A consumer toy brand needs a remote control dancing robot for children from three years. It is sold boxed in supermarkets and online, with its remote. It is a humanoid with broad shoulders and narrow hips that walks forward and back in short dance steps, sings and talks. It need not steer. The child sets the arms and head by hand, and they must stay put while it dances. Seven functions are chosen on the chest: dance, song, story, laughter, language, volume and mode. The eyes light up. The remote has two commands and must suit a small hand.

It is used on hard, level floors and tables, and will be dropped, pulled and held fast while running. It must meet ASTM F963 and EN 71, and cells may be reached only with a tool. The brand's voice chip runs on 4.5 V.

A contract toy maker with plastics moulding and hand assembly will build it. Moulds should open straight, with side cores only where nothing else works, and line workers do no measuring or adjusting.

| Item | Target or limit |
|---|---|
| Volume | 200,000 a year |
| Price ex works, with remote | 6 US dollars |
| Height to top of head | 180 to 225 mm |
| Width x depth, arms down | 140 x 95 mm at most |
| Mass with cells | 280 g at most |
| Supply | 4.5 V, shop-bought cells |
| Walking speed, fresh cells | 15 mm/s at least |
| Dancing on one set of cells | 1 hour at least |
| Head turn | 40° each way at least |
| Arms | from hanging to overhead |
| Pull on hand, foot or head, any direction | 67 N |
| Drops onto hard floor | four, from 0.9 m |
| Foot held while running | no damage |
| Remote | 105 x 50 x 30 mm at most |
| Remote range in a room | 3 m |

The designer's answer:

**Standing on one foot**

The hard part is balance. While one foot is in the air, the centre of mass must lie over the other. It sits near the middle plane, but the inner flank of each foot is about 15 mm out from there, so plain feet would let the robot fall inward.

One answer is to rock the body over the standing foot, which takes a second motion and a heavy weight shift. I let the feet overlap instead. Each foot has three flat prongs that reach 12.5 mm past the middle, and those of the lifted foot pass over those of the standing one.

**One motor, two cranks per leg**

A motor for each leg would allow steering, which nobody asks for, and would add a motor, a bridge and a gear train. The 6 dollar aim decides for one motor. The head and arms get no drive.

Each leg hangs on two crank pins, 20 mm apart in height, so the foot stays level as it goes round. A single crank with a sliding guide would save two discs, but the foot would tilt by about 15° (5.5 mm on 20) just where both feet should stand flat. The legs are half a turn apart.

The crank radius is 5.5 mm, so one turn carries the robot 4 x 5.5 = 22 mm. The feet circle each other at 11 mm. When one prong is 3 mm above the other, they are still √(11² - 3²) = 10.6 mm apart fore and aft. The half widths of the two prongs take 6.8 mm of that and leave 3.8 mm. With a radius of 4 mm only 0.6 mm would be left.

Both legs reach dead centre together, and there the plates alone can't keep the two cranks parallel. So each crank disc has 22 teeth on its rim, and an 11-tooth idler on each side ties the upper disc to the lower.

**Torque, speed and a held foot**

Lifting 245 g on 5.5 mm takes 0.245 x 9.81 x 5.5 = 13 mN m, and about 17 with friction. A size 130 motor gives 0.75 mN m at its rating and runs near 5,000 rpm in a step. At an assumed 40 per cent efficiency, the torque needs a reduction of at least 17 / (0.75 x 0.4) = 57. A speed of 15 mm/s needs 41 rpm at the cranks, so at most about 120.

A single-start worm on a 28-tooth wheel, then 10 teeth on 36, gives 100.8 to 1. That makes 30 mN m at the rating and, in a step, 50 rpm and 18 mm/s. Spur gears alone would need more stages and pins.

A child will hold a foot, so a slip clutch sits in the output gear. Its spring presses with 5.9 N, and with 6.6 N once the gear has climbed the 0.5 mm dogs. At a mean radius of 3.4 mm and a 40° ramp with about 12° of friction, it slips at 6.6 x 3.4 x tan 52° = 29 mN m. I expect 26 to 37 in production. That is above the 17 of a step and below the 49 at which the motor stalls on tired cells of 3.7 V.

**Materials that run together**

The worm, output gear, crank discs and gear case are acetal. The compound gear, idlers and clutch disc are PA6, so every mesh and the clutch pair acetal with PA6. The crankshafts are 3 mm steel at their ends and run in bores 0.1 mm larger. Each has a flat at both ends, on opposite sides, which sets the legs half a turn apart without any measuring.

**The leg plate and the narrow hips**

A plate of glass-filled PA6, 11 x 6 mm, joins the two crank pins of a leg and carries an 8 mm square peg into the thigh. Walls of the torso back it from outside. A sideways pull on the middle of the foot, 14 mm up, bends it at the top of its groove on a lever of about 100 mm. Its grooved section has a modulus of about 55 mm³, so 67 N asks for 67 x 100 / 55 = 122 MPa. With 30 per cent glass this nylon stands about 109 once moist, which is enough for only 60 N, and a thicker plate would push the guide wall out through the narrow pelvis. I keep the hips and mould the plate with 50 per cent glass. That grade stands about 150 when moist, so the plate bears 150 x 55 / 100 = 82 N. It is more brittle, so the drops have to be tested with it.

**Cells across the back**

Three AAA cells give 4.5 V. In the legs they would need wires through moving joints, so they lie across the back behind a door with a captive screw. AA cells would last longer, but add about 35 g and use up the whole mass limit. The remote takes two AAA cells side by side.

**Arms and head that stay where they are put**

Shoulders and neck are 13.4 mm pegs with flanges, trapped between the torso halves. A rubber ring of 11 x 1.5 mm is squeezed by 13 per cent in each bore and should hold about 55 mN m. An arm held level asks for 5. Ratchets would click and wear. The eye wires pass through a 6.5 mm hole in the neck, so a sector under the neck flange stops the head at 45° each way.

**Shells from straight-opening moulds**

At 200,000 a year, hard moulds pay for themselves. I choose ABS for the shells, since polystyrene is cheaper but cracks sooner when dropped. Walls are mostly 1.5 mm. Head, torso, limbs and remote are each split into two shells, so the moulds open straight and hinges and hands are trapped as the halves close. The groove and flange of the shoulder peg need two slides, and the bore of the worm one. A forearm half serves either arm, turned half round.

**Chest keys, remote and wiring**

The seven keys are one moulding on springy arms, over a silicone mat with carbon pills. Seven separate switches would cost more parts and soldering. A domed nose of infrared-clear polycarbonate in the middle of the keys leads the remote's signal to the receiver.

Bought parts are the motor with its capacitor, speaker, slide and tact switches, LEDs, receiver, connectors, carbon pills, cells and their contacts, rings, pins and screws. Supply and speaker share a four-way plug, the motor has two ways and the eyes three, so the plugs are easily told apart. No wire enters an arm or leg.

**Assembly and repair**

1. Worm goes on the motor, and spring, output gear and clutch disc on the upper shaft. The gear case closes round them.
2. The crank discs go on. Two pins through holes in the left discs and the case hold the cranks parallel while the idlers are fitted. Then the finished legs are screwed to their pins.
3. Keys, light guide, mat and boards go into the chest, and the plugs are pushed in while it is open.
4. Gearbox with legs, head and arms are laid in, and six screws close the back.

The same six screws open it for repair. Four of them lie under the cells, so cells and bridge contacts come out first.

**Check against the brief**

- Volume: not shown. The processes suit 200,000 a year, but mould cavities and assembly time have still to be worked out.
- Price: not costed. One motor, hand-set limbs and AAA cells serve it, but parts and labour must be priced before moulds are ordered.
- Height: met, 201 mm, and about 206 at the top of a step.
- Width and depth: met, 123 x 81 mm with the feet apart.
- Mass: met on an estimate of 245 g.
- Supply: met, 4.5 V.
- Speed: 18 mm/s by calculation, to be tested.
- Dancing time: motor, speaker and eyes draw up to 0.37 A. At 0.7 Ah from a cell that is 1.9 hours, to be tested.
- Head turn: met, 45° each way.
- Arms: met, the shoulders have no stop. A hanging forearm passes the hip with only 0.3 mm, less than the leg's play, so they can rub. The forearms must move outward, for which the width limit leaves room, and rubbing is then to be tested.
- Pull of 67 N: missed at the foot, and without a safe margin at the hand. Sideways the leg plate bears about 80 N, and the torso walls that back it are to be tested. Fore and aft, 67 N at the same height puts 67 x 106 / 20 = 355 N on the lower crank pin, or 98 MPa, so the foot bears 45 N at most. On a lever of 4.6 mm the same load would bend the 3 mm shaft behind the pin, at 355 x 4.6 / 2.65 = 616 MPa. The shaft's bearing on that side, 13.6 mm from the other, would take 355 x 18.8 / 13.6 = 491 N on 3 x 1.2 mm of acetal, or 136 MPa. Before release the crank pins and their seats on the shafts must become steel, the shaft ends thicker and their bearings metal bushes, sized for 355 N at the pin and then tested; that costs money and room at the bearings. The model still lacks all of these changes. At the hand, 67 N on 80 mm puts about 43 MPa into the shoulder peg's groove. ABS stands only about 45, and less at a notch, so the peg must become thicker or be made of a stronger plastic, and then be tested. Elbow, wrist and head are to be tested too.
- Drops: to be tested.
- Held foot: the clutch slips first, wear to be tested.
- Remote size: met, 94 x 43 x 24 mm. Whether it suits a small hand is to be tried with children.
- Remote range: to be tested. From behind, the signal arrives only by reflection.
- ASTM F963 and EN 71: the cells of robot and remote lie behind screwed doors; the rest is to be tested.

Two more weak spots remain. The mesh of 10 teeth on 36 has a contact ratio of 1.46, which falls to about 1.15 when all bearing play adds up. There is no brake, so when switched off in mid-step the robot rests on its worm or sinks onto both feet.

design.py (build123d, millimetres) builds the pieces and their assembly, and ends with product, the parts list, where each made piece names the folder of its shop programs. Its other words: bodies: what moves as one, the first standing still; joins: how the copies of a body hold; joints: a tree, each at 0 in the pose drawn; stops: copies that meet at the end of a range; loops: pins that close a linkage; couples: gears, screws, belts and cables; cables: drawn only; order: each copy with the way it comes from, and how far; show: about six seconds of the product at work; beside: lies by the product; bends: pressed aside as the other moves; limbs: a latch, tab or flap that bends as part of its piece; yearly: how many are made in a year; spec: the ratings, loads, sizes and flows of such a product; drives: what moves each axis; balances: it walks, flies, swims or balances. Part 1 of 4:

FILE: design.py
"""MAX, an infrared toy robot that walks on twin cranks, and its remote. x is the robot's left, y its back, z up."""

import math
from bisect import bisect
from functools import cache
from itertools import accumulate

from build123d import *


# Mouldings
WALL = 1.5
SEAM = 0.05  # each rim stands back from its parting; the halves meet on their bosses
LIP, LIP_PLAY = 0.6, 0.06  # the inner half of one rim stands out, into a rebate of the other
PAST = 1.0  # a half body runs this far past its parting
DRAFT, PIN_DRAFT = 1.5, 0.6
FAR = 260
FRONT, BACK = -1, 1  # halves of head, torso and remote
INNER, OUTER = -1, 1  # halves of a left limb
LEFT, RIGHT = 1, -1
FLAT = [(-FAR, 0), (FAR, 0)]

# Tapping screws by diameter: pilot, clearance hole, well for the head, boss
SCREW = {2.3: (1.8, 2.5, 4.8, 4.8), 2.0: (1.6, 2.2, 4.2, 4.2), 1.7: (1.3, 1.9, 3.6, 3.8)}
SPIGOT, SEAT = 0.5, 1.8  # a boss enters the well's tube by SPIGOT; the head bears at SEAT from the parting
DOWEL_D, DOWEL_LENGTH, DOWEL_BOSS = 2.0, 1.8, 4.2

HEAD_TURN, ARM_SWING, CRANK_ANGLE = -12, 45, 0
REMOTE_AT, REMOTE_LEAN, REMOTE_ROLL = (69.2, -8.1, 47.18), 7, 15

# Neck and shoulder pegs, with their friction rings
NECK_Z, SHOULDER_X, SHOULDER_Z = 171, 32, 154
PEG_D, PEG_FLANGE, PEG_FLANGE_THICK, PEG_SEAT, PEG_BORE = 13.4, 16.4, 1.8, 3.8, 13.6
RING_BORE, RING_CORD = 11, 1.5  # squeezed by 13 per cent, a ring holds about 55 mN m; an arm held level asks 5
NECK_TRAVEL, NECK_WAY = 45, 6.5
NECK_STOP = (-PEG_SEAT - PEG_FLANGE_THICK - 2.2, -PEG_SEAT - PEG_FLANGE_THICK - 0.3)  # from the seat: a sector under the flange lies flat on a shelf of the chest

# Helmet, from the neck seat. Rows: height, half width, front, back, fullness
HELMET = [(0.3, 11.6, 14.2, 11.8, 2.4), (8.5, 14.2, 15.9, 14.8, 2.4), (13, 15, 16.3, 15.6, 2.3), (28.3, 15, 16, 15.6, 2.2)]
FACE_STEP, FACE_Y, HELMET_WALL = 0.5, -6.5, 1.9
VISOR = [(2.2, 20.5, 1), (4.6, 21.6, 1.5), (11.1, 19, 1.5), (10.5, 13.5, 8), (8.8, 9.8, 3), (3.5, 9.1, 10)]
EYES = [(2.6, 16.3, 1), (5.2, 17.9, 1), (8.1, 18.5, 0.3), (5.8, 16.1, 2), (3, 15.1, 2)]
CREST, CREST_LENGTH, CHIN = [(5.8, 32, 0), (5.8, 24.2, 0)], 10.2, [(2.1, 6.9, 0.8), (3.2, 1.4, 0.5)]
EAR_Z, EAR_X, EAR_D = 10.8, 17, 11
CHEEK, CHEEK_HIGH = [(-1, 1.6, 0), (6.2, 2.2, 1), (6.2, 12, 4), (3.6, 18, 2), (-1, 18.4, 0)], 0.8  # from the seam
AERIAL = [(12, 12), (16, 12), (15.7, 19.5, 6), (14.2, 23.4, 0.8), (11, 23.4)]
HEAD_SCREW_Z, HEAD_DOWEL = 23.4, (8, 4.3)
EYE_LED, LENS_Y, LED_Y, LED_LEG = (4.2, 16.3), -8, -3.6, 1.25

# Torso. Rows: height, half width, front, back, fullness
CHEST = [(124.5, 25, 18, 14, 3.8), (132.5, 26.6, 20.1, 14.3, 3.7), (139.5, 30.8, 20.3, 14.5, 3.2), (150, 31.3, 20.4, 14.5, 3.2), (169.2, 31.3, 19.9, 14.5, 3.2)]
WAIST = [(113, 22.1, 14.3, 12.6, 3), (121, 23.5, 15.4, 12.8, 3), (130, 24.3, 16, 13, 3)]
BELLY = [(z, half, front, back, (3.5, 8)) for z, half, front, back in
         [(88.3, 15.7, 10.6, 18), (100, 16.8, 12, 18.2), (113, 18.5, 14.3, 18.2), (126, 19.8, 15.7, 17.2), (138, 20, 15.7, 16.6)]]
COLLAR_OUT = [(6.8, 159.6, 3), (17.6, 166.4, 3), (17.8, 172, 0)]
COLLAR_IN = [(6.2, 161.2, 3), (15.4, 167, 3), (15.6, 174, 0)]
SHOULDER_RING, NECK_RING = 22, 19
BOSS_Z, BOSS_D, BOSS_Y, BOSS_BORE, BOSS_EYE = 140, 12.5, -23, 9.4, 2.4
BOSS_FOOT = 16
PANEL_Y, PANEL_CREASE, PANEL_BEVEL = -18, 134, 6  # below the crease the chest turns under
PANEL = [(17.8, 121, 0), (17.8, 150.5, 10), (9.5, 156.5, 10)]
COVER_RECESS, COVER_BACK_Y = 17.2, -7  # half width and floor
TONGUE = [(7, BOSS_Z - 3.5, 0), (7, 127.5, 4), (11, 124.3, 0)]
ABDOMEN = [(17, 124.2, 0), (17, 113.6, 0.5), (15.1, 111.3, 1), (12.9, 90.4, 1), (6.5, 90.4, 3), (0.8, 86.9, 0.6)]
ABDOMEN_PLATE = [(4.6, 112, 0.6), (6, 116, 0), (9, 120.6, 0.6), (4.8, 124.2, 0.8), (0.5, 122.2, 0)]
ABDOMEN_KEEL = (17.2, 8, 9)  # the plate's ridge: how far ahead at its lower edge, its lean, and its fall to each side
ABDOMEN_BARS = [([(6.3, 114.6, 0.3), (7.3, 113.6, 0.3), (16.4, 122.8, 0.3), (15.4, 123.8, 0.3)], 0.5),  # outline and height: bar, side panel, block
                ([(10.9, 117, 0.5), (15.4, 112.2, 0.3), (18, 112.2, 0), (18, 122.6, 0), (16.6, 122.6, 0)], 1),
                ([(5.6, 112, 0.8), (9.2, 107.2, 0.5), (13.4, 111.6, 0.5), (9, 115.8, 0.8)], 1.5)]
SHIELD = [(86.6, 2.6, 10.2, 0, 4), (90, 6.6, 12.8, 0, 4), (95, 8.6, 14.8, 0, 4), (102, 9, 16, 0, 4), (108, 9, 16.3, 0, 4), (113, 8.4, 16.2, 0, 4)]
HIP_FIN = [(15.4, 111.2, 0.4), (16.8, 111.7, 0.6), (19.2, 109.8, 0.6), (17.2, 101.4, 6), (15.9, 89.8, 0.6), (13.2, 90, 0.4)]
HIP_FIN_END = -5.5  # the fin's foot ends on a blunt land at the hip window's sill
STAKES = [(6, 99, -8.8), (11.6, 120.4, -11.2)]  # x, z, and y of the face under the head
STAKE_D, STAKE_HEAD, STAKE_HEAD_HIGH = 2, 3.6, 0.8
TORSO_SCREWS = [(20, 150.6, 2.3), (20, 139.6, 2.3), (19.8, 117.3, 2.0)]  # the second pair clamps the gear case
WAIST_SLOT = 3.6  # the waist screws' wells are open to the side, so that they leave no feather edge

# Chest keys, from the boss: outline, and the middle of the contact under each
KEYS = [([(-3.9, 14.9, 0.7), (-3.7, 10.1, 0.7), (3.7, 10.1, 0.7), (3.9, 14.9, 0.7)], (0, 12.4)),
        ([(5.7, 14.9, 0.6), (5.7, 10.3, 0.6), (11.3, 8.7, 0.6), (13.9, 11, 0.6), (10.2, 14.1, 5)], (9.1, 11.7)),
        ([(14.5, 8.7, 0.6), (11.2, 6.1, 0.6), (11.8, 1.2, 0.6), (16.3, 0.5, 0.6), (16.8, 5, 5)], (13.9, 4.4)),
        ([(11, -0.7, 0.6), (8.7, -5.8, 0.6), (12.2, -8.1, 0.6), (15.6, -1.5, 0.6)], (11.9, -4))]
KEY_TOP, KEY_BACK, KEY_TRAVEL = -20.2, -15.5, 0.35
KEY_HUB, KEY_ARM, NUB_D, NUB_HIGH = (7.2, 9.2), (1.4, 1.0), 2, 2.4

# Boards
BOARD = 1.2
KEY_BOARD_Y, KEY_BOARD_SCREW = -13.4, (8, 18.6)  # its front face; screws from the boss
KEY_BOARD = [(7, -4.6, 1), (7.6, -7.7, 1), (17, -7.7, 1), (17, 11.2, 2), (11.2, 16, 2), (11.2, 21.6, 1.5)]
MAT = [(7.2, -4, 1), (7.8, -7.5, 1), (17, -7.5, 1.5), (17, 9, 5), (11, 15.8, 5)]
MAT_THICK, DOME_D, PILL_D, PILL_THICK = 0.8, 5.6, 2.4, 0.4
RECEIVER_BODY, RECEIVER_LENS, RECEIVER_HIGH = 2.2, 3.6, 4
MAIN_BOARD, MAIN_BOARD_Y, MAIN_BOARD_Z, MAIN_BOARD_SCREW = (34.4, 26), -7, 149.6, (14.2, 9.8)
SOCKETS = {"Supply": (4, -4.4), "Motor": (2, 0), "Eye": (3, 4.4)}
SOCKET_X, SOCKET_PITCH = 13.2, 1.25
SOCKET_HIGH, PLUG_HIGH = 4.2, 5.6
LINK_Z = BOSS_Z + KEY_BOARD_SCREW[1]  # the header that joins the two boards

# Battery box, for AAA cells, with the door's screw and the switch in a step under it
BOX_X, BOX_BOTTOM, BOX_TOP = 28, 120.2, 159.4
BACKPACK = [(15.2, 114.4, 2), (15.2, BOX_BOTTOM, 0), (BOX_X, BOX_BOTTOM, 2), (BOX_X, BOX_TOP, 3)]
YOKE = [(14.8, 150, 0), (13.4, 163.4, 2.5)]  # over the motor
BACKPACK_Y, BOX_FRONT = 29.5, -2.6
WELL_Z, WELL_FLOOR_Y, WELL_FLOOR = 139.6, 17.4, 1.3
CELL_D, CELL_LENGTH, CELL_PITCH, WELL_DEPTH = 10.3, 44.3, 11, 10.7
WELL_END, CONTACT_BACK, CONTACT_SLOT, CONTACT_WIDTH = 22.6, 24.7, 1.0, 9.2
CONTACT_BUTTON, CONTACT_SPRING = 1.6, 3.5  # from the plate's back, as fitted; the button lies 0.5 behind the wall, so only a cell's pip (0.8 at least) reaches it
LANCE_OUT, LANCE_WIDTH, LANCE_Y = 0.5, 2, (-3.6, 2.4)  # a tongue springs out of each contact's back, behind a ledge: root and tip from the middle
LANCE_POCKET = LANCE_OUT + 0.4
DOOR_THICK, DOOR_SCREW_Z, DOOR_TAB_X = 1.4, 119.6, 14
DOOR_HOLE, DOOR_SCREW_WAIST = 1.6, (1.3, 1.5)  # the hole keeps the screw captive on its waist: diameter, length
DOOR_SEAT, DOOR_CUP_D, DOOR_CUP_DEPTH, DOOR_EAR = 1.7, 6.1, 2.9, 3.1  # the screw lies sunk in a cup
DOOR_NOTCH = (0.5, 4)  # depth from the door's edge, and length
DOOR_BOTTOM, DOOR_TOP, DOOR_HALF_WIDTH = WELL_Z - 1.5 * CELL_PITCH - 1, WELL_Z + 1.5 * CELL_PITCH, 25.5
SWITCH, SWITCH_AT, SWITCH_TRAVEL = (8.6, 3.7, 3.6), (8.9, 118.6), 2
DUCT_X, DUCT_Z, DUCT_HIGH, LEAD_D = 4.6, (122, 133), 1.25, 0.7  # four leads lie in here, behind the gear case
SPEAKER_D, SPEAKER_Z, SPEAKER_Y, POD_Y = 27, 104.3, 20.1, 22.5

# Gearbox: worm, 28/10, 36 with slip clutch. Outside the case, an idler on each side ties the toothed crank discs together.
# Acetal runs on PA6 in every mesh and in the clutch
MODULE, TIMING_MODULE, BACKLASH, WORM_PLAY = 0.5, 0.8, 0.08, 0.05  # the backlash comes off the wheel of each pair
WHEEL_TEETH, PINION_TEETH, OUTPUT_TEETH, DISC_TEETH, IDLER_TEETH, PINION_SHIFT = 28, 10, 36, 22, 11, 0.3
WORM_PITCH_D, WORM_LENGTH = 5, 9.5
LEAD = math.pi * MODULE
CRANK_R, CRANK_Y, CRANK_Z, CRANK_SPACING = 5.5, 3.5, 100, 20
GUIDE_Z = CRANK_Z + CRANK_SPACING
MAIN, GUIDE = (CRANK_Y, CRANK_Z), (CRANK_Y, GUIDE_Z)
IDLER_SPREAD = 1.5 * 360 / IDLER_TEETH  # three teeth lie between the idler's two meshes, which sets the cranks parallel; centres 13.23
OUTPUT_CENTRES = MODULE * (PINION_TEETH + OUTPUT_TEETH) / 2  # contact ratio 1.46, and 1.15 with all the bearings' play taken up
IDLER = (CRANK_Y - CRANK_SPACING / 2 / math.tan(math.radians(IDLER_SPREAD)), CRANK_Z + CRANK_SPACING / 2)
COMPOUND_RISE = 6.5
COMPOUND = (CRANK_Y - math.sqrt(OUTPUT_CENTRES**2 - COMPOUND_RISE**2), GUIDE_Z + COMPOUND_RISE)
MOTOR_X, MOTOR_Y, MOTOR_Z = -2.7, COMPOUND[0] + (MODULE * WHEEL_TEETH + WORM_PITCH_D) / 2 + WORM_PLAY, 135
MOTOR_D, MOTOR_FLATS, MOTOR_LENGTH = 20, 15, 25
WORM_Z = COMPOUND[1] - 3.2
SHAFT_D, SHAFT_MIDDLE, SHAFT_END, SHAFT_FLAT, SHAFT_COLLAR = 3, 3.5, 10.2, 0.8, (5.2, -5.5, -4.7)
PIN_D, PIN_LENGTH, PIN_X, IDLER_PIN_LENGTH, MOTOR_SHAFT_D = 2, 12, -6.2, 20, 2
RUNNING, PRESSED = 0.1, -0.05  # a bore's size over its shaft's; where torque passes, a knurl adds 0.15 to the shaft
GEAR_FACE, GEAR_HUB, GATE_DIMPLE = 2.4, 4.6, (2.2, 0.4)  # each gate's stub lies sunk in a dimple
WHEEL_X = MOTOR_X - GEAR_FACE / 2
WHEEL_HUB_X, PINION_END, OUTPUT_X, CLUTCH_X, CLUTCH_END, CLUTCH_D = -4.1, 3.8, 1.2, 3.6, 5.5, 9.4
WHEEL_GATE, OUTPUT_GATE, CLUTCH_GATE, DISC_GATE, IDLER_GATE = (4.2, 0), (6.2, 0), (3.2, 0), (0, 5), (2.4, 0)
DOGS, DOG_HIGH, DOG_RAMP, DOG_RADII = 6, 0.5, 40, (2.6, 4.2)
CLUTCH_SPRING = {"wire": 0.5, "outer": 4.8, "active_coils": 5, "free_length": 10.2, "fitted_length": OUTPUT_X - SHAFT_COLLAR[2]}
CASE_WALL, CASE_X, BEARING_X, LEAD_IN, EAR_THICK = 1.3, 7.4, 5.7, 0.5, 1.5
GEAR_ROOM = [(-3, 93, 6), (9.4, 93, 6), (13.4, 106, 12), (13.4, 133.6, 1), (-10.6, 133.6, 3), (-10.6, 111, 10)]
CASE_SCREWS = [(-3.2, 104), (11.2, 109.5), (11.2, 131.4)]
CASE_FOOT, CASE_FOOT_X = (2.5, 90), (4, 6.6)  # thickness and lower end; ribs on the pelvis floor close on it
BOARD_REST, BOARD_REST_X = (KEY_BOARD_Y + BOARD + 0.1, -9, 132.4, 135.3), 13  # a bar of the case behind the key board takes the push on the keys
DISC_HUB_X, DISC_X, DISC_END, CRANK_PIN_D, CRANK_PIN_END, TIMING_HOLE = 7.5, 7.7, 10.3, 4, 13.5, 1.6
IDLER_END = 9.9  # behind the discs' faces, since the leg plates sweep over the idlers' teeth
PLATE_X, PLATE_THICK, PLATE_WIDTH, PLATE_GROOVE, EYE_PLAY = 10.4, 6, 11, (1.8, 2.6), 0.15  # the plate bears about 80 N sideways at the foot
PLATE = [(PLATE_WIDTH / 2, -4.3, 2), (PLATE_WIDTH / 2, CRANK_SPACING + 7, 3)]  # from the lower crank pin
PLATE_SCREW_HEAD = 5.5
HIP_PEG, HIP_SEAT_X, HIP_PEG_END = 8, 27.8, 35
PLATE_WAY_X, PLATE_WAY_TOP = PLATE_X + PLATE_THICK + 0.25, 131.5  # the torso guides each plate from outside
WINDOW_Z = (CRANK_Z - CRANK_R + PLATE[0][1] - 0.5, CRANK_Z + CRANK_R + HIP_PEG / 2 + 1)
STEP_Y, STEP_Z = CRANK_R * math.cos(math.radians(CRANK_ANGLE)), CRANK_R * math.sin(math.radians(CRANK_ANGLE))

# Left leg, from its sole. Rows: height, front, back, inner side, outer side, fullness
LEG_PARTING = [(-53, 34), (147, 23)]
THIGH = [(56, -12.5, 7.5, 17.4, 37.8, 2.6), (72, -13.8, 9, 16.3, 37.8, 2.6), (83, -14.8, 11, 16.6, 37.4, 2.6), (92, -15, 12, 18, 33.6, 2.4),
         (107.2, -13.6, 11.6, 19.3, 29.5, 2.3)]
CALF = [(27, -15.3, 11.2, 16.4, 44, 2.7), (34, -16.2, 12.6, 13.9, 45.7, 2.6), (41, -17, 14, 12.7, 46.3, 2.5), (62, -17.2, 13.6, 13, 45.2, 2.4)]
KNEE_CAP = [(53.5, -20.6, 1, 16.6, 38.6, 2.3), (73, -20, 1, 16, 38.5, 2.3)]
KNEE_RIM = [(50.5, -18.9, -0.6, 15.4, 40.2, 2.3), (66, -17.5, -0.6, 15.4, 40, 2.3)]
HIP, HIP_D, HIP_X = (-0.5, 97.3), 24.4, (23.9, 38.6)
KNEE, KNEE_D, KNEE_X = (-4, 65.3), 19, (12.2, 41.8)
SHIN_PANEL, SHIN_DEPTH, SHIN_RIB = [(-30, 28.6), (-12.4, 28.6), (-14, 41.6, 1), (-30, 41.6)], 0.4, 3
THIGH_TAB = [((71, 83.4), 5.3), ((70, 76.4), 9)]  # heights, half width
HIP_TAB, HIP_TAB_X = [(-7.6, 99), (-6.4, 107, 1.2), (3.4, 107, 1.2), (4.6, 99)], 21.4
LEG_Y, SEAT_PLAY = 1.5, 0.025  # hip peg and ankle seat on their draft
HIP_PEG_AT = (CRANK_Y - LEG_Y, CRANK_Z - STEP_Z)
LEG_SCREWS = [(-2, 47), (1, 80.5)]
ANKLE_Y, ANKLE_Z, ANKLE_NECK, ANKLE_FLANGE = -2, 27, 14, 19

# Left foot
FOOT_X = 30.5
FOOT_PARTING = [(-FAR, FOOT_X), (FAR, FOOT_X)]
INSTEP = [(-3, -29, 21.5, 15.2, 48.6, 2.8), (12, -26.2, 20.5, 15.2, 47.6, 2.8), (19, -22.6, 18.4, 15.3, 46.6, 2.8), (ANKLE_Z, -17.4, 15.4, 15.5, 45.4, 2.8)]
INSTEP_BANDS, INSTEP_PLATE = [(16.6, 18.2), (23.6, 24.8)], [(-17, 5, 2), (12.5, 5, 2), (9.4, 22.2, 2), (-12, 22.2, 2)]  # the plate lies on the outer side
TOE = [(y, -4 - top, top, inner, outer, (2.2, 1.85)) for y, top, inner, outer in  # along y: top, inner side, outer side
       [(-43, 2.4, 22, 42), (-40, 5.8, 18, 47.5), (-35, 10, 14.4, 55), (-29, 13.2, 13.2, 58.8), (-23, 15.2, 12.8, 59), (-16, 15.8, 12.8, 55.5),
        (-8, 15, 12.8, 46)]]
HEEL, HEEL_X = [(14.5, -5, 0), (28, -5, 0), (28, 8, 3), (16, 11, 3)], (15.8, 54)
PRONGS, PRONG_TIP_X, PRONG_WIDTHS, RIM_TOP = (-8.5, 21), -12.5, (8.4, 5.6), 3.2  # the two feet's prongs pass each other at 3.7
TOE_GROOVE = (0.8, 0.4, -40.4, -25.4)  # along the seam: half width, depth, from, to
TOE_PLAN = {OUTER: [(FOOT_X - 2, -42.05), (43, -41.5, 22), (57.6, -30, 11), (54.5, -16, 8), (43, -10.5), (FOOT_X - 2, -10)],
            INNER: [(FOOT_X + 2, -42.05), (PRONG_TIP_X, -40.4, 2.4), (PRONG_TIP_X, -35.2, 2.4), (15.5, -33.5, 1.5), (15.4, -10.5), (FOOT_X + 2, -10)]}  # with the front prong
TOE_ROOM = [(FOOT_X, -39, 30), (46, -37, 8), (53.5, -27, 6), (50, -17, 5), (42, -12.5), (17.5, -12), (17.6, -35.5, 4)]
SOLE_ARCH, SOLE_EDGE_X = 0.45, 53.6  # it stands on its prong tips and on the outer edges of toe and heel
FOOT_SCREWS, TOE_DOWEL = [(-13, 12), (9, 12)], (-27, 3.3)

# Left arm, hanging from the shoulder axis. Rows as for the leg
ELBOW_X, UPPER_ARM, ELBOW_BEND, ELBOW_D, ELBOW_WIDTH = 49.8, 26, 45, 10, 17
ELBOW_RIBS, ELBOW_RIB_D = 10, 1.7
ARM_PARTING = [(-FAR, ELBOW_X), (-25, ELBOW_X), (25, 31.8)]
ARMOUR = [(-12.4, -11.6, 11.6, 34, 55.2, (6, 2.7)), (-5, -11.5, 11.5, 33.4, 52.6, (6, 2.6)), (11.2, -11.4, 11.4, 33.4, 50.4, (6, 2.7))]
BICEPS = [(-33.5, -7.2, 7.2, 42.8, 56.8, 2.3), (-19, -7.5, 7.5, 40.4, 54.6, 2.3), (-9, -7.8, 7.8, 37.5, 51, 2.3)]
ARM_FIN, ARM_FIN_X = [(-10.2, 3), (10.2, 3), (8, 10, 3), (4, 14.6, 2), (-4, 14.6, 2), (-8, 10, 3)], (34.5, 39.9)
ARM_DOWEL_Z = -19
FOREARM_TOP, WRIST = -3.1, -33.6  # from the elbow
FOREARM = [(WRIST + 1.8, -10.2, 10.2, -10, 9.9, 2.8), (-18, -11.4, 11.4, -10.9, 10.8, 2.8), (FOREARM_TOP, -10.4, 10.4, -10.1, 10, 2.8)]
CUFF = [(WRIST, -9, 9, -8.8, 8.8, 2.8), (WRIST + 7, -9.2, 9.2, -9, 9, 2.8)]
FOREARM_SCREW_Z = -21
TONGUE_THICK, TONGUE_NECK, TONGUE_HEAD = 4, 8, 13

# Left hand, from the wrist. Stations: x, z, curl, thickness, width, middle in y, depth of the finger grooves
HAND = [(0.6, 1, 0, 14, 14.6, 0, 0), (1.2, -2.5, 0, 15, 16, 0.3, 0), (2, -6, 0, 14.6, 17.2, 0.6, 0), (3.8, -10, 0, 11.8, 18.4, 1, 0.1),
        (5.4, -14.8, 14, 8.4, 19, 1.2, 0.9), (2.8, -20.2, 42, 6.2, 19, 1.2, 1.2), (-2, -23.3, 64, 5, 19, 1.2, 1.2), (-5.6, -24.35, 74, 4.6, 19, 1.2, 1.2),
        (-6.7, -24.65, 74, 3.4, 18.4, 1.2, 1.05), (-7.3, -24.8, 74, 1.8, 17.2, 1.2, 0.65)]
KNUCKLE, FINGERTIP = 4, 7
CREASES, CREASE_DEPTH, THUMB_CREASE = (4.15, 5, 5.75), 0.25, -10.4  # the fingers' are counted in stations
THUMB = [(1, -4.2, -1.4, 4, 2), (0.6, -8.2, -5, 6.2, 2.6), (-1.4, -10.5, -8, 5.8, 2.2), (-5, -10.8, -11.5, 3.4, 2.1),
         (-6.4, -10.8, -14.2, 2.1, 1.7), (-6.7, -10.8, -15.2, 0.9, 0.7)]  # x, y, z, two radii
PALM_POCKET = [(-4, -2.4, 2), (5.4, -2.4, 2), (7.8, -18, 2.5), (-5.4, -18, 2.5)]  # cored out

# Remote, upright about its middle
REMOTE = [(21.2, -47.5, 20), (19.8, -5, 150), (22.8, 44.5, 21.2)]
REMOTE_FRONT, REMOTE_BACK, REMOTE_EDGE = -7.5, 13.5, 5
DIAL_Z, DIAL_D, DIAL_RIM, DIAL_TOP = 22.9, 31, 34.4, -10.2
DIAL_PLAY = 0.25  # before the flange, so that no tolerance holds a switch pressed
DIAL_FLANGE_Y = REMOTE_FRONT + WALL + DIAL_PLAY + 1.1
DIAL_FLANGE, DIAL_GUIDE = 33.8, (1.8, 2.4)  # a rib at each end of the split stands between the flanges, so that the keys cannot turn: width, height
DIAL_RIBS = [(4.2, 10.6), (7.8, 9), (11.4, 7.6)]  # from the split, and length
REMOTE_TAB = [(5.8, 7, 0), (4.6, -13, 3)]
REMOTE_WELL_Z, REMOTE_DOOR_SCREW_Z = -3.5, 25.4
REMOTE_SCREWS = [(14.8, 2.5), (-14.8, 2.5), (0, -40)]
REMOTE_BOARD, REMOTE_BOARD_Y, REMOTE_BOARD_Z, REMOTE_BOARD_PIN = (21, 39.4), -0.25, 19.3, (7, -16.6)
REMOTE_PAD, REMOTE_PAD_ROOM = (2.4, -17.6), 3  # the leads' soldered ends stand into two holes in the floor of the cell well
TACT_OFFSET, TACT_HIGH, TACT_TRAVEL = 7, 3.1, 0.25
EMITTER_Z = 41.4


# Shapes from which the pieces are built. "axes" gives the order of the coordinates: "YZX" is y, z, then x.

def tan(degrees):
    return math.tan(math.radians(degrees))


def spot(axes, *values):
    return Vector(*(values[axes.index(k)] for k in "XYZ"))


def on(line, along):
    """Where a parting line lies at that place."""
    k = min(max(bisect([a for a, _ in line], along), 1), len(line) - 1)
    (a0, b0), (a1, b1) = line[k - 1], line[k]
    return b0 + (b1 - b0) * (along - a0) / (a1 - a0)


def both(half):
    """A symmetric outline from the corners of one half."""
    return [*half, *flipped(half)[::-1]]


def flipped(corners, way=-1):
    return [(way * u, *rest) for u, *rest in corners]


def span(u0, u1, v0, v1, radius=0):
    return [(u0, v0, radius), (u1, v0, radius), (u1, v1, radius), (u0, v1, radius)]


def rect(u, v, width, height, radius=0):
    return span(u - width / 2, u + width / 2, v - height / 2, v + height / 2, radius)


def outline(axes, corners, level, grow=0):
    """A closed wire through corners (u, v, radius), moved outward by grow."""
    points = [complex(*c[:2]) for c in corners]
    ways = [(b - a) / abs(b - a) for a, b in zip(points, points[1:] + points[:1])]
    turn = math.copysign(1, sum((a.conjugate() * b).imag for a, b in zip(points, points[1:] + points[:1])))
    at, bends = lambda p: spot(axes, p.real, p.imag, level), []
    for k, corner in enumerate(corners):
        come, go = ways[k - 1], ways[k]
        angle = math.atan2((go / come).imag, (go / come).real)
        tip = points[k] - 1j * turn * grow * (come + go) / (1 + math.cos(angle))
        radius = max(corner[2] + grow * turn * math.copysign(1, angle), 0.1) if corner[2:] and corner[2] else 0
        reach = radius * math.tan(abs(angle) / 2)
        bends.append((tip - come * reach, radius and tip + (go - come) / abs(go - come) * radius * (1 / math.cos(angle / 2) - 1), tip + go * reach, radius))
    edges = []
    for (first, middle, last, radius), following in zip(bends, bends[1:] + bends[:1]):
        if radius:
            edges.append(Edge.make_three_point_arc(at(first), at(middle), at(last)))
        edges.append(Edge.make_line(at(last), at(following[0])))
    return Wire(edges)


def eased(solid, axes, level, radius):
    """The solid with the edges of its face at that level rounded."""
    way = spot(axes, 0, 0, 1)
    return solid.fillet(radius, [e for e in solid.edges() if all(abs(e.position_at(t).dot(way) - level) < 1e-4 for t in (0, 0.5, 1))]) if radius else solid


def pad(axes, corners, start, end, draft=DRAFT, grow=0, edge=0, true_at=None):
    """An outline drawn from start to end, narrowing by the draft. It has its size at start, or at true_at."""
    if not draft:
        return eased(Solid.extrude(Face(outline(axes, corners, start, grow)), spot(axes, 0, 0, end - start)), axes, end, edge)
    slope = math.copysign(1, end - start) * tan(draft)
    wires = [outline(axes, corners, w, grow - slope * (w - (start if true_at is None else true_at))) for w in (start, end)]
    return eased(Solid.make_loft(wires, ruled=True), axes, end, edge)


def turned(axes, u, v, profile):
    """A profile of (radius, level, corner radius) revolved about the third axis through u, v."""
    face = Face(outline(axes[0] + axes[2] + axes[1], [(u + r, *rest) for r, *rest in profile], v))
    return Solid.revolve(face.rotate(axis := Axis(spot(axes, u, v, 0), spot(axes, 0, 0, 1)), 37), 360, axis)


def post(axes, u, v, d, start, end, draft=PIN_DRAFT, edge=0):
    """A round post of diameter d at start, narrowing by the draft."""
    return turned(axes, u, v, [(0, start), (d / 2, start), (d / 2 - abs(end - start) * tan(draft), end, edge), (0, end)])


def slab(x=(-FAR, FAR), y=(-FAR, FAR), z=(-FAR, FAR)):
    return pad("XYZ", span(*x, *y), *z, draft=0)


def beyond(axes, side, parting=FLAT, seam=SEAM):
    """All that lies on the other side of a half shell's rim."""
    rim = [(a, b + side * seam) for a, b in parting]
    return pad(axes[0] + axes[2] + axes[1], [*rim, (rim[-1][0], -side * FAR), (rim[0][0], -side * FAR)], -FAR, FAR, draft=0)


def rim(axes, side, lipped, bodies, parting=FLAT, gaps=(), wall=WALL):
    """What a half shell gives up at its rim. The half on side lipped keeps a lip there, and the other has the rebate; neither runs through the gaps."""
    play = LIP_PLAY * (side == lipped)
    band = beyond(axes, -lipped, parting, LIP + 2 * (LIP_PLAY - play)) - [pad(axes, gap, -FAR, FAR, 0, 3 * play) for gap in gaps]
    with BuildPart() as given_up:
        add(beyond(axes, side, parting))
        for body in bodies(-lipped, wall / 2 + play):
            add(body & band, mode=Mode.SUBTRACT if side == lipped else Mode.ADD)
    return given_up.part


def section(axes, x, y0, y1, base, top, n, slope, tilt):
    """Half a superellipse at x, y0 to y1 wide at base. Its sides lean in by slope, and its plane by tilt."""
    y, half, high = (y0 + y1) / 2, (y1 - y0) / 2, top - base
    lean = min(slope * abs(high), 0.6 * half)
    turns = [k * math.pi / 400 for k in range(401)]
    rise = [abs(math.sin(t)) ** (2 / n) if 0 < k < 400 else 0 for k, t in enumerate(turns)]
    fine = [complex((half - lean * r) * math.copysign(abs(math.cos(t)) ** (2 / n), math.cos(t)), abs(high) * r) for t, r in zip(turns, rise)]
    run = [0, *accumulate(abs(b - a) for a, b in zip(fine, fine[1:]))]
    spots = [(bisect(run, s := run[-1] * k / 16) - 1, s) for k in range(1, 16)]
    points = [fine[0], *(fine[i] + (fine[i + 1] - fine[i]) * ((s - run[i]) / (run[i + 1] - run[i])) for i, s in spots), fine[-1]]
    way = lambda p: spot(axes, -tilt * p.imag, p.real, math.copysign(1, high) * p.imag)
    points = [spot(axes, x, y, base) + way(p) for p in points]
    ends = [way(complex(-lean, k * abs(high))).normalized() * (run[-1] / 16) for k in (1, -1)]
    return Wire([Edge.make_spline(points, ends, parameters=list(range(17)), scale=False), Edge.make_line(points[-1], points[0])])


def even(rows):
    """Rows at even steps, on curves that pass through the given ones and never overshoot them."""
    steps = [math.hypot(b[0] - a[0], max(abs(v - u) for u, v in zip(a[1:4], b[1:4]))) for a, b in zip(rows, rows[1:])]
    rates = [[(v - u) / h for u, v in zip(a, b)] for a, b, h in zip(rows, rows[1:], steps)]
    slopes = [rates[0], *([2 * p * q / (p + q) if p * q > 0 else 0 for p, q in zip(a, b)] for a, b in zip(rates, rates[1:])), rates[-1]]
    out, count = [], min(max(round(sum(steps) / 2), 16), 30)
    for i in range(count):
        s, k = i * sum(steps) / (count - 1), 0
        while k < len(steps) - 1 and s > steps[k]:
            s, k = s - steps[k], k + 1
        t, h = s / steps[k], steps[k]
        out.append([(1 + 2 * t) * (1 - t) ** 2 * a + t * (1 - t) ** 2 * h * p + t * t * (3 - 2 * t) * b + t * t * (t - 1) * h * q
                    for a, b, p, q in zip(rows[k], rows[k + 1], slopes[k], slopes[k + 1])])
    return out


def form(axes, rows, side, wall=0, start=None, end=None, parting=FLAT):
    """One half of a sculpted body, lofted through rows (along, from, to, low, high, fullness), wall inside its skin.
    start and end round that end off by (depth, radius across, radius in height); a radius of None takes all there is."""
    rows = [(r[0], r[1], r[2], r[3 + (side > 0)], r[5][side > 0] if isinstance(r[5], tuple) else r[5]) for r in rows]
    near = lambda table, k: (table[max(k - 1, 0)], table[min(k + 1, len(table) - 1)])
    step = lambda k, i: wall * math.hypot(1, (near(rows, k)[1][i] - near(rows, k)[0][i]) / (near(rows, k)[1][0] - near(rows, k)[0][0]))
    rows = [(r[0], r[1] + step(k, 1), r[2] - step(k, 2), r[3] - side * step(k, 3), r[4]) for k, r in enumerate(rows)]
    for way, how in ((1, start), (-1, end)):
        (x, y0, y1, top, n), *rest = rows[::way]
        x, closing = x + way * wall, []
        if how:
            depth, across, high = (None if v is None else max(v - wall, 0.6) for v in how)
            for f in (0.12, 0.2, 0.3, 0.4, 0.5, 0.6, 0.7, 0.8, 0.87, 0.93, 0.97, 0.99, 1):
                at, less = x + way * depth * (1 - math.sqrt(1 - f * f)), (across or (y1 - y0) / 2) * (1 - f)
                closing.append((at, y0 + less, y1 - less, top - side * high * (1 - f) if high else on(parting, at) + f * (top - on(parting, x + way * depth)),
                                n))
        rows = ((closing or [(x, y0, y1, top, n)]) + rest)[::way]
    rows, wires = even(rows), []
    for k, (x, y0, y1, top, n) in enumerate(rows):
        a, b = near(rows, k)
        steep = min(math.hypot(1, max(abs(b[1] - a[1]), abs(b[2] - a[2])) / (b[0] - a[0])), 4)
        tilt = tan(1) * (2 * (x - rows[0][0]) / (rows[-1][0] - rows[0][0]) - 1)
        wires.append(section(axes, x, y0, y1, on(parting, x) - side * PAST, top, n, tan(DRAFT) * steep, tilt))
    return Solid.make_loft(wires)


def upright(rows, side, wall=0, start=None, end=None, parting=FLAT):
    """The front or back half of a symmetric body."""
    return form("ZXY", [(z, -half, half, -front, back, n) for z, half, front, back, n in rows], side, wall, start, end, parting)


def shell(skin, room):
    """A half shell: its outer body less the room inside it and beyond its rim."""
    with BuildPart() as piece:
        add(skin)
        add(room, mode=Mode.SUBTRACT)
    return piece.part


def handed(piece):
    """The right-hand twin of a left piece."""
    with BuildPart() as twin:
        add(piece.mirror(Plane.YZ))
    return twin.part


def screw_boss(axes, u, v, parting, side, depth, d=2.3, proud=SPIGOT):
    """A boss that takes a tapping screw, with its pilot hole cored down to depth."""
    pilot, _, _, boss = SCREW[d]
    root = [(0, depth), (0, 30), (boss / 2 + 30 * tan(PIN_DRAFT), 30), (boss / 2, 0.3 - proud), (boss / 2 - 0.3, -proud), (pilot / 2 + 0.3, -proud),
            (pilot / 2 + 0.03, 0.3 - proud), (pilot / 2 + 0.03 - (depth + proud) * tan(PIN_DRAFT), depth)]
    return turned(axes, u, v, [(r, parting + side * w) for r, w in root])


def screw_tube(axes, u, v, parting, side, d=2.3, clear=0):
    """The tube round a screw's well. Its end takes the boss's spigot, or stands clear of the parting."""
    _, hole, well, boss = SCREW[d]
    mouth = [(well / 2 + 1.1, clear), (hole / 2, clear)] if clear else [(well / 2 + 1.1, 0), (boss / 2 + 0.1, 0), (boss / 2 + 0.07, SPIGOT), (hole / 2, SPIGOT)]
    return turned(axes, u, v, [(r, parting + side * w) for r, w in [(0, SEAT), (0, 30), (well / 2 + 1.1 + 30 * tan(PIN_DRAFT), 30), *mouth, (hole / 2, SEAT)]])


def screw_well(axes, u, v, parting, side, d=2.3, reach=30):
    return post(axes, u, v, SCREW[d][2], parting + side * SEAT, parting + side * reach, -PIN_DRAFT)


def dowel(axes, u, v, parting, side):
    """A pin that stands out of one half."""
    return post(axes, u, v, DOWEL_D, parting + side * 0.5, parting - side * DOWEL_LENGTH, 1, edge=0.4)


def dowel_boss(axes, u, v, parting, side, hole=0):
    """The boss under a pin, or, with a hole of that depth, its socket."""
    bore = [(DOWEL_D / 2 + 0.3, 0), (DOWEL_D / 2 + 0.05, 0.25), (DOWEL_D / 2 + 0.05, hole), (0, hole)] if hole else [(0, 0)]
    return turned(axes, u, v, [(r, parting + side * w) for r, w in [(0, 30), (DOWEL_BOSS / 2 + 30 * tan(PIN_DRAFT), 30), (DOWEL_BOSS / 2, 0), *bore]])


def peg(axes, u, v, face, way, root):
    """Collar, journal, ring groove and flange of a peg whose seat begins at face; way points out of the torso."""
    flange, journal, groove, middle, end = PEG_FLANGE / 2, PEG_D / 2, RING_BORE / 2, -PEG_SEAT / 2, -PEG_SEAT - PEG_FLANGE_THICK
    profile = [(0, root, 0), (flange, root, 0), (flange, 0.2, 0), (journal, 0.12, 0), (journal, middle + 1, 0), (groove, middle + 0.92, 0.4),
               (groove, middle - 0.92, 0.4), (journal, middle - 1, 0), (journal, -PEG_SEAT - 0.15, 0), (flange, -PEG_SEAT - 0.25, 0), (flange, end, 0),
               (0, end - 0.2, 0)]
    return turned(axes, u, v, [(r, face + way * w, radius) for r, w, radius in profile])


# Head

@cache
def helmet(side, wall=0):
    return upright(HELMET, side, wall, (3.5, 3, 3), (12, None, None))


def helmet_skin(side):
    with BuildPart() as skin:
        add(helmet(side))
        if side == FRONT:
            add(slab(y=(-FAR, FACE_Y)), mode=Mode.SUBTRACT)
            add(helmet(side, FACE_STEP))
            add(pad("XZY", both(CHIN), -9, -15.4, 3, edge=0.4))
        add(helmet(side, -1.7) & pad("XZY", both(CREST), -side * 2, side * CREST_LENGTH, edge=1.5, true_at=0))
        add(helmet(side, -CHEEK_HIGH) & (Part() + [pad("YZX", flipped(CHEEK, side), way * 9, way * 20, 0) for way in (LEFT, RIGHT)]))
        for way in (LEFT, RIGHT):
            ear = [(0, 10), (EAR_D / 2 + 0.5, 10), (EAR_D / 2, EAR_X - 0.25, 0.6), (0, EAR_X)]
            add(turned("YZX", 0, EAR_Z, [(r, way * x, *rest) for r, x, *rest in ear]))
            add(pad("XZY", flipped(AERIAL, way), -side * PAST, side * 1.6, 3))
        add(peg("XYZ", 0, 0, 0, 1, 1.2))
        if side == FRONT:
            add(pad("XZY", both(VISOR), -20, -4, PIN_DRAFT, true_at=-12), mode=Mode.SUBTRACT)
        else:
            half = PEG_FLANGE / 2 * math.cos(math.radians(NECK_TRAVEL)) - 0.2  # the neck's stop
            add(post("XYZ", 0, 0, PEG_FLANGE - 0.2, -PEG_SEAT - 1, -10, 0) & pad("XZY", span(-half, half, NECK_STOP[0], 0), 0, 10, PIN_DRAFT))
            add(screw_well("XZY", 0, HEAD_SCREW_Z, 0, side), mode=Mode.SUBTRACT)
            add([dowel("XZY", way * HEAD_DOWEL[0], HEAD_DOWEL[1], 0, side) for way in (LEFT, RIGHT)])
    return skin.part


def helmet_hollows(side, wall):
    ear = [(0, 9), (EAR_D / 2 - wall, 9), (EAR_D / 2 - wall - 0.2, EAR_X - wall - 0.3), (0, EAR_X - wall - 0.1)]
    return [helmet(side, wall), *(turned("YZX", 0, EAR_Z, [(r, way * x) for r, x in ear]) for way in (LEFT, RIGHT))]


def helmet_room(side):
    with BuildPart() as room:
        add(helmet_hollows(side, HELMET_WALL))
        add(post("XYZ", 0, 0, NECK_WAY, 3, -9, 0))  # way for the eye wires
        add(rim("ZXY", side, BACK, helmet_hollows, gaps=[span(-10, 5, -20, 20)], wall=HELMET_WALL))
        if side == BACK:
            flanks = [(0, 0), (9, 9 * tan(NECK_TRAVEL)), (9, -3), (-9, -3), (-9, 9 * tan(NECK_TRAVEL))]
            add(pad("XYZ", flanks, 0, -10, 0) & pad("XZY", span(-6.2, 6.2, -9, 0.1 - PEG_SEAT - PEG_FLANGE_THICK), -2, 8, PIN_DRAFT))
        add(screw_boss("XZY", 0, HEAD_SCREW_Z, 0, side, 8) if side == FRONT else screw_tube("XZY", 0, HEAD_SCREW_Z, 0, side), mode=Mode.SUBTRACT)
        for way in (LEFT, RIGHT):
            at = ("XZY", way * HEAD_DOWEL[0], HEAD_DOWEL[1], 0, side)
            add(dowel_boss(*at, 3.5) if side == FRONT else [dowel_boss(*at), dowel(*at)], mode=Mode.SUBTRACT)
    return room.part


def make_helmet_front():
    return shell(helmet_skin(FRONT), helmet_room(FRONT))


def make_helmet_back():
    return shell(helmet_skin(BACK), helmet_room(BACK))


def visor_skin():
    with BuildPart() as skin:
        add(helmet(FRONT, 0.3) & pad("XZY", both(VISOR), -2, -20, PIN_DRAFT, -0.15, true_at=-12))
        for tab in (span(-5.5, 5.5, 7, 11, 1), span(4, 7.6, 19, 22.6, 0.8), span(-7.6, -4, 19, 22.6, 0.8)):
            add(helmet(FRONT, HELMET_WALL + 0.16) & pad("XZY", tab, -3, -20, 1, true_at=-11))
        add(pad("XZY", both(EYES), -20, -7, PIN_DRAFT, 0.06, true_at=-12), mode=Mode.SUBTRACT)
    return skin.part


def visor_room():
    with BuildPart() as room:
        add(helmet(FRONT, HELMET_WALL + 1.2))
        add(slab(y=(FACE_Y, FAR)))
    return room.part


def make_visor():
    return shell(visor_skin(), visor_room())


def make_eye_lens():
    """Carries the light of two LEDs to the eye slit."""
    x, z = EYE_LED
    with BuildPart() as lens:
        add(pad("XZY", rect(0, z, 16.6, 5.8, 2), LENS_Y, LENS_Y - 1.1, 3))
        add(helmet(FRONT, 0.4) & pad("XZY", both(EYES), LENS_Y - 0.5, -18, PIN_DRAFT, -0.03, true_at=-12))
        for way in (LEFT, RIGHT):
            add(post("XZY", way * x, z, 5.2, LENS_Y, LED_Y, 1))
            add(turned("XZY", way * x, z, [(0, LENS_Y), (1.53, LENS_Y), (1.53, LED_Y - 0.3), (1.75, LED_Y), (0, LED_Y)]), mode=Mode.SUBTRACT)
    return lens.part


# Torso

@cache
def chest(side, wall=0):
    return upright(CHEST, side, wall, (3, 1.5, 3), (13, 9, None))


@cache
def waist(side, wall=0):
    return upright(WAIST, side, wall, (1.5, 1.5, 1.5))


@cache
def belly(side, wall=0):
    return upright(BELLY, side, wall, (3.5, 1.5, 5 if side == FRONT else 2.5))


def box_front(wall=0):
    """The part of the battery box that lies ahead of the seam."""
    return pad("XZY", span(-BOX_X, BOX_X, BOX_BOTTOM, 140, 2), PAST + wall, BOX_FRONT + wall, grow=-wall, edge=0 if wall else 0.8, true_at=0)


def shoulder_ring(way):
    return turned("YZX", 0, SHOULDER_Z, [(0, way * 24), (SHOULDER_RING / 2 + 0.3, way * 24), (SHOULDER_RING / 2, way * (SHOULDER_X - 0.3), 0.8),
                                         (0, way * (SHOULDER_X + 0.15))])


def neck_ring():
    return turned("XYZ", 0, 0, [(0, 164), (NECK_RING / 2 + 2, 164), (NECK_RING / 2 + 1.6, 166.4, 1), (NECK_RING / 2, 167.6, 1),
                                (NECK_RING / 2, NECK_Z - 0.25, 0.5), (0, NECK_Z + 0.15)])


def chest_room(side):
    """The chest's hollow, less the thickened seats of the three pegs."""
    with BuildPart() as room:
        add(chest(side, WALL))
        add(post("XYZ", 0, 0, PEG_FLANGE + 0.8, NECK_Z - 10, NECK_Z - PEG_SEAT + 0.5, 0))
        for way in (LEFT, RIGHT):
            add(post("YZX", 0, SHOULDER_Z, PEG_FLANGE + 0.8, way * 24, way * (SHOULDER_X - PEG_SEAT + 0.5), 0))
            add(pad("XZY", flipped(span(SHOULDER_X - PEG_SEAT, 40, SHOULDER_Z - 10.5, 175), way), -side * 2, side * 25, -PIN_DRAFT, true_at=0), mode=Mode.SUBTRACT)
        add(pad("XZY", span(-13, 13, NECK_Z - PEG_SEAT, 175), -side * 2, side * 25, -PIN_DRAFT, true_at=0), mode=Mode.SUBTRACT)
    return room.part


def torso_hollows(side, wall):
    return [waist(side, wall), belly(side, wall), chest(side, wall), box_front(wall)]


def torso_rim(side):
    """The lip stops short of the three pegs, the hip windows and the waist screws."""
    spans = ((SHOULDER_Z - 9.5, SHOULDER_Z + 9.5, 24, 40), (80, 123, 9, 40), (120, PLATE_WAY_TOP + 1, 9, 20))
    gaps = [span(160, 180, -10.5, 10.5), *(span(z0, z1, way * x0, way * x1) for z0, z1, x0, x1 in spans for way in (LEFT, RIGHT))]
    return rim("ZXY", side, BACK, torso_hollows, gaps=gaps)


def plate_guides(side):
    """A wall over each hip window, which backs the leg plate when a foot is pulled aside."""
    wall = span(PLATE_WAY_X - 0.3, PLATE_WAY_X + 1.7, WINDOW_Z[1] - 3, PLATE_WAY_TOP)
    return [pad("XZY", flipped(wall, way), side * SEAM, side * 20, -PIN_DRAFT) for way in (LEFT, RIGHT)]


def case_foot_ribs(side):
    return [pad("XZY", flipped(span(*CASE_FOOT_X, 86, CASE_FOOT[1] + 1.1), way), side * (CASE_FOOT[0] / 2 + 0.05), side * 20, -PIN_DRAFT) for way in (LEFT, RIGHT)]


def plate_reach(side):
    return CRANK_Y + side * (CRANK_R + PLATE_WIDTH / 2 + 0.4)


def plate_way(side, way):
    """The room in which a leg plate goes round, with a lead-in at the seam."""
    end = plate_reach(side)
    plan = [(10, -side * 2), (PLATE_WAY_X + 0.4, -side * 2), (PLATE_WAY_X + 0.4, 0), (PLATE_WAY_X, side), (PLATE_WAY_X - abs(end) * tan(0.5), end, 1.2), (10, end)]
    return pad("XYZ", flipped(plan, way), CRANK_Z + 3, PLATE_WAY_TOP + 2, 0)


def peg_bore(axes, v, side, start, end):
    """The bore of a peg, with a lead-in for its ring along the seam. axes begins with y."""
    mouth = [(-side * 2, v + k * (PEG_BORE / 2 + 0.5)) for k in (-1, 1)] + [(0, v + PEG_BORE / 2 + 0.5), (side * 1.4, v + PEG_BORE / 2 - 0.2),
                                                                           (side * 1.4, v - PEG_BORE / 2 + 0.2), (0, v - PEG_BORE / 2 - 0.5)]
    return post(axes, 0, v, PEG_BORE, start, end, 0) + pad(axes, mouth, start, end, 0)


def torso_openings(side):
    """Bores of the three pegs, and the windows in which the hip pegs go round."""
    (low, high), end = WINDOW_Z, plate_reach(side) + side * 0.05
    window = [(-side * 2, low), (end, low + 0.2, 5), (end, high - 0.2, 2), (-side * 2, high)]
    return [peg_bore("YXZ", 0, side, NECK_Z - 5, NECK_Z + 2), *(peg_bore("YZX", SHOULDER_Z, side, way * 26, way * 34) for way in (LEFT, RIGHT)),
            *(pad("YZX", window, way * 9.9, way * 22, 0) for way in (LEFT, RIGHT))]


def key_panel(wall=0):
    """The recess in which the keys stand."""
    floor, low = PANEL_Y + wall, PANEL_CREASE - 20
    side = [(-30, 170), (floor, 170), (floor, PANEL_CREASE), (floor + 20 * tan(PANEL_BEVEL), low), (-30, low)]
    return pad("XZY", both(PANEL), floor + 2, -24, -5, wall, true_at=floor) & pad("YZX", side, -30, 30, 0)


def key_outlines():
    """Outline and contact of each of the seven keys, from the boss, from the robot's right to its left."""
    return [(flipped(corners, way), (way * x, z)) for way, keys in ((RIGHT, KEYS[:0:-1]), (LEFT, KEYS)) for corners, (x, z) in keys]

def chest_skin():
    at_boss = Pos(0, 0, BOSS_Z)
    with BuildPart() as skin:
        add(waist(FRONT))
        add(pad("XZY", span(-COVER_RECESS, COVER_RECESS, 100, BOSS_Z), -20, COVER_BACK_Y, 1, true_at=-10), mode=Mode.SUBTRACT)  # recess of the abdomen cover
        add(belly(FRONT))
        add(chest(FRONT))
        add((chest(FRONT, -1) & pad("XZY", both(COLLAR_OUT), 2, -22, true_at=-8)) - pad("XZY", both(COLLAR_IN), -23, 3, true_at=-8))
        add(box_front())
        add([shoulder_ring(LEFT), shoulder_ring(RIGHT), neck_ring()])
        for way in (LEFT, RIGHT):
            add(pad("XZY", flipped(HIP_FIN, way), PAST, -16, PIN_DRAFT, true_at=-12) & pad("YZX", [(5, 80), (-9.2, 80), (-14.6, 120), (5, 120)], -30, 30, 0))
        add(key_panel(), mode=Mode.SUBTRACT)
        add(turned("XZY", 0, BOSS_Z, [(0, PANEL_Y + 1), (BOSS_FOOT / 2 + 1, PANEL_Y + 1), (BOSS_D / 2 - 0.5, PANEL_Y - 2.2), (0, PANEL_Y - 2.2)]))
        add(pad("XZY", both([*TONGUE, (6, 122, 1), (6, 117, 1)]), -22, -11, 1, true_at=-15), mode=Mode.SUBTRACT)
        boss = [(0, PANEL_Y + WALL), (BOSS_D / 2, PANEL_Y + WALL), (BOSS_D / 2 - 0.2, BOSS_Y + 1.6, 1), (4.3, BOSS_Y, 0.8), (3.7, BOSS_Y), (3.55, BOSS_Y + 0.3),
                (3.15, BOSS_Y + 0.3), (3, BOSS_Y), (0, BOSS_Y)]
        add(turned("XZY", 0, BOSS_Z, boss))
        add(post("XZY", 0, BOSS_Z, BOSS_EYE, BOSS_Y - 1, BOSS_Y + 3, 0), mode=Mode.SUBTRACT)  # takes the nose of the light guide
        add([at_boss * pad("XZY", corners, PANEL_Y - 4, PANEL_Y + 2.5, 0, 0.22) for corners, _ in key_outlines()], mode=Mode.SUBTRACT)
        add([post("XZY", way * x, z, STAKE_D + 0.1, y + 1, -20, -PIN_DRAFT) for x, z, y in STAKES for way in (LEFT, RIGHT)], mode=Mode.SUBTRACT)
    return skin.part


def chest_inside():
    with BuildPart() as room:
        add(waist(FRONT, WALL))
        add(pad("XZY", span(-COVER_RECESS - WALL, COVER_RECESS + WALL, 100, BOSS_Z), -20, COVER_BACK_Y + WALL, 1, true_at=-10), mode=Mode.SUBTRACT)
        add(belly(FRONT, WALL))
        add(chest_room(FRONT))
        add(key_panel(WALL), mode=Mode.SUBTRACT)
        add(box_front(WALL))
        add(turned("XZY", 0, BOSS_Z, [(0, PANEL_Y + 3), (BOSS_BORE / 2 + 0.05, PANEL_Y + 3), (BOSS_BORE / 2 - 0.05, BOSS_Y + 2.4), (3.6, BOSS_Y + WALL),
                                      (0, BOSS_Y + WALL)]))
        add(plate_guides(FRONT) + case_foot_ribs(FRONT), mode=Mode.SUBTRACT)
        add([torso_rim(FRONT), *torso_openings(FRONT), plate_way(FRONT, LEFT), plate_way(FRONT, RIGHT)])
        add(pad("XZY", rect(0, 115, 12, 1.2), GEAR_ROOM[-1][0] - CASE_WALL - 0.15, -16, -PIN_DRAFT), mode=Mode.SUBTRACT)  # rib before the gear case
        for way in (LEFT, RIGHT):
            for k, (x, z, d) in enumerate(TORSO_SCREWS):
                add(screw_boss("XZY", way * x, z, 0, FRONT, 15 if d > 2 else 7.5, d, -EAR_THICK / 2 if k == 1 else SPIGOT), mode=Mode.SUBTRACT)
            add(screw_boss("XZY", way * KEY_BOARD_SCREW[0], BOSS_Z + KEY_BOARD_SCREW[1], KEY_BOARD_Y, FRONT, 4.3, 1.7, 0), mode=Mode.SUBTRACT)
            add(screw_boss("XZY", way * MAIN_BOARD_SCREW[0], MAIN_BOARD_Z + MAIN_BOARD_SCREW[1], MAIN_BOARD_Y - BOARD, FRONT, 7, 2.0, 0), mode=Mode.SUBTRACT)
            add([post("XZY", way * x, z, 4.6, y, -20, -1) for x, z, y in STAKES], mode=Mode.SUBTRACT)
            add(pad("XZY", flipped(span(14, 17, WINDOW_Z[0] - 0.4, WINDOW_Z[0] + 2), way), PAST, HIP_FIN_END))  # ends the hip fin's foot
            add(pad("XZY", flipped(span(IDLER_END + 0.3, IDLER_END + 1.5, IDLER[1] - 3, IDLER[1] + 3), way), plate_reach(FRONT) - 0.1, -16, -PIN_DRAFT),
                mode=Mode.SUBTRACT)  # keeps the idler on its pin
            low, high = (NECK_Z + z for z in NECK_STOP)
            shelf = [(NECK_WAY / 2 + 0.3, low), (NECK_WAY / 2 + 0.3, high), (PEG_FLANGE / 2 + 0.4, high), (PEG_FLANGE / 2 + 0.4, NECK_Z), (10, NECK_Z), (10, low)]
            add(pad("XZY", flipped(shelf, way), 0, -15, -PIN_DRAFT), mode=Mode.SUBTRACT)  # stops the neck
    return room.part


def make_chest():
    return shell(chest_skin(), chest_inside())


def cell_rows(count):
    return [(k - (count - 1) / 2) * CELL_PITCH for k in range(count)]


def contact_places(count):
    """Kind, end of the well and row of each contact. The top cell's plus points to +x."""
    rows, last = cell_rows(count)[::-1], 1 if count % 2 else -1
    return [("plus", 1, rows[0]), *(("bridge", (-1) ** (k + 1), rows[k] - CELL_PITCH / 2) for k in range(count - 1)), ("minus", -last, rows[-1])]


def cell_well(count):
    """The room of AAA cells (IEC R03) that lie along x on a floor at y = 0, with a T slot for each contact."""
    top = WELL_DEPTH + 3
    with BuildPart() as well:
        add(pad("XZY", rect(0, 0, 2 * WELL_END, count * CELL_PITCH), 0, top, -PIN_DRAFT))
        for z in cell_rows(count)[1:]:
            add(pad("XZY", rect(0, z - CELL_PITCH / 2, 26, 1.1), -1, 3, 1, true_at=1.5), mode=Mode.SUBTRACT)
        for kind, end, z in contact_places(count):
            width = CONTACT_WIDTH + CELL_PITCH * (kind == "bridge")
            add(pad("XZY", flipped(span(CONTACT_BACK - CONTACT_SLOT, CONTACT_BACK, z - width / 2, z + width / 2), end), 0, top, -PIN_DRAFT))
            add(pad("XZY", flipped(span(WELL_END - 1, CONTACT_BACK - 0.5, z - width / 2 + 1, z + width / 2 - 1), end), 0, top, -PIN_DRAFT))
            if kind != "bridge":
                add(pad("XZY", flipped(span(CONTACT_BACK - CONTACT_SLOT, CONTACT_BACK, z - 1.7, z + 1.7), end), 0, -2, 0))
    return well.part


def lance_pockets(count, end_depth=LANCE_POCKET):
    """Cored from under the floor, each leaves a ledge in the back of a slot."""
    ledge = CELL_D / 2 + LANCE_Y[1] + 0.15
    half = LANCE_WIDTH / 2 + 0.3
    return [pad("XZY", flipped(span(CONTACT_BACK - 0.1, CONTACT_BACK + (LANCE_POCKET if kind == "bridge" else end_depth), z - half, z + half), end), ledge, -3.5,
                -PIN_DRAFT) for kind, end, z in contact_places(count)]


def door_outline():
    return both([(DOOR_EAR, DOOR_SCREW_Z - DOOR_EAR, 3), (DOOR_EAR, DOOR_BOTTOM, 0), (DOOR_HALF_WIDTH, DOOR_BOTTOM, 1), (DOOR_HALF_WIDTH, DOOR_TOP - 0.05, 0.8)])


def door_tabs(grow=0):
    return [span(way * DOOR_TAB_X - 3 - grow, way * DOOR_TAB_X + 3 + grow, DOOR_TOP - 1.5 + 3 * grow, DOOR_TOP + 1.3 + grow) for way in (LEFT, RIGHT)]


def door_cup(u, v, face, grow=0):
    """The cup in which a door's screw lies sunk."""
    return post("XZY", u, v, DOOR_CUP_D + 2 * grow, face - DOOR_THICK / 2, face - DOOR_CUP_DEPTH, 1)


def door_notch(outline, face):
    """A notch beside the middle of a door's edge, which clears the stub of the door's gate."""
    depth, length = DOOR_NOTCH
    edge = max(x for x, *_ in outline)
    low, high = (z for x, z, *_ in outline if x == edge)
    return pad("XZY", rect(edge, (low + high) / 2, 2 * depth, length), face - DOOR_THICK, face + 1, -2)
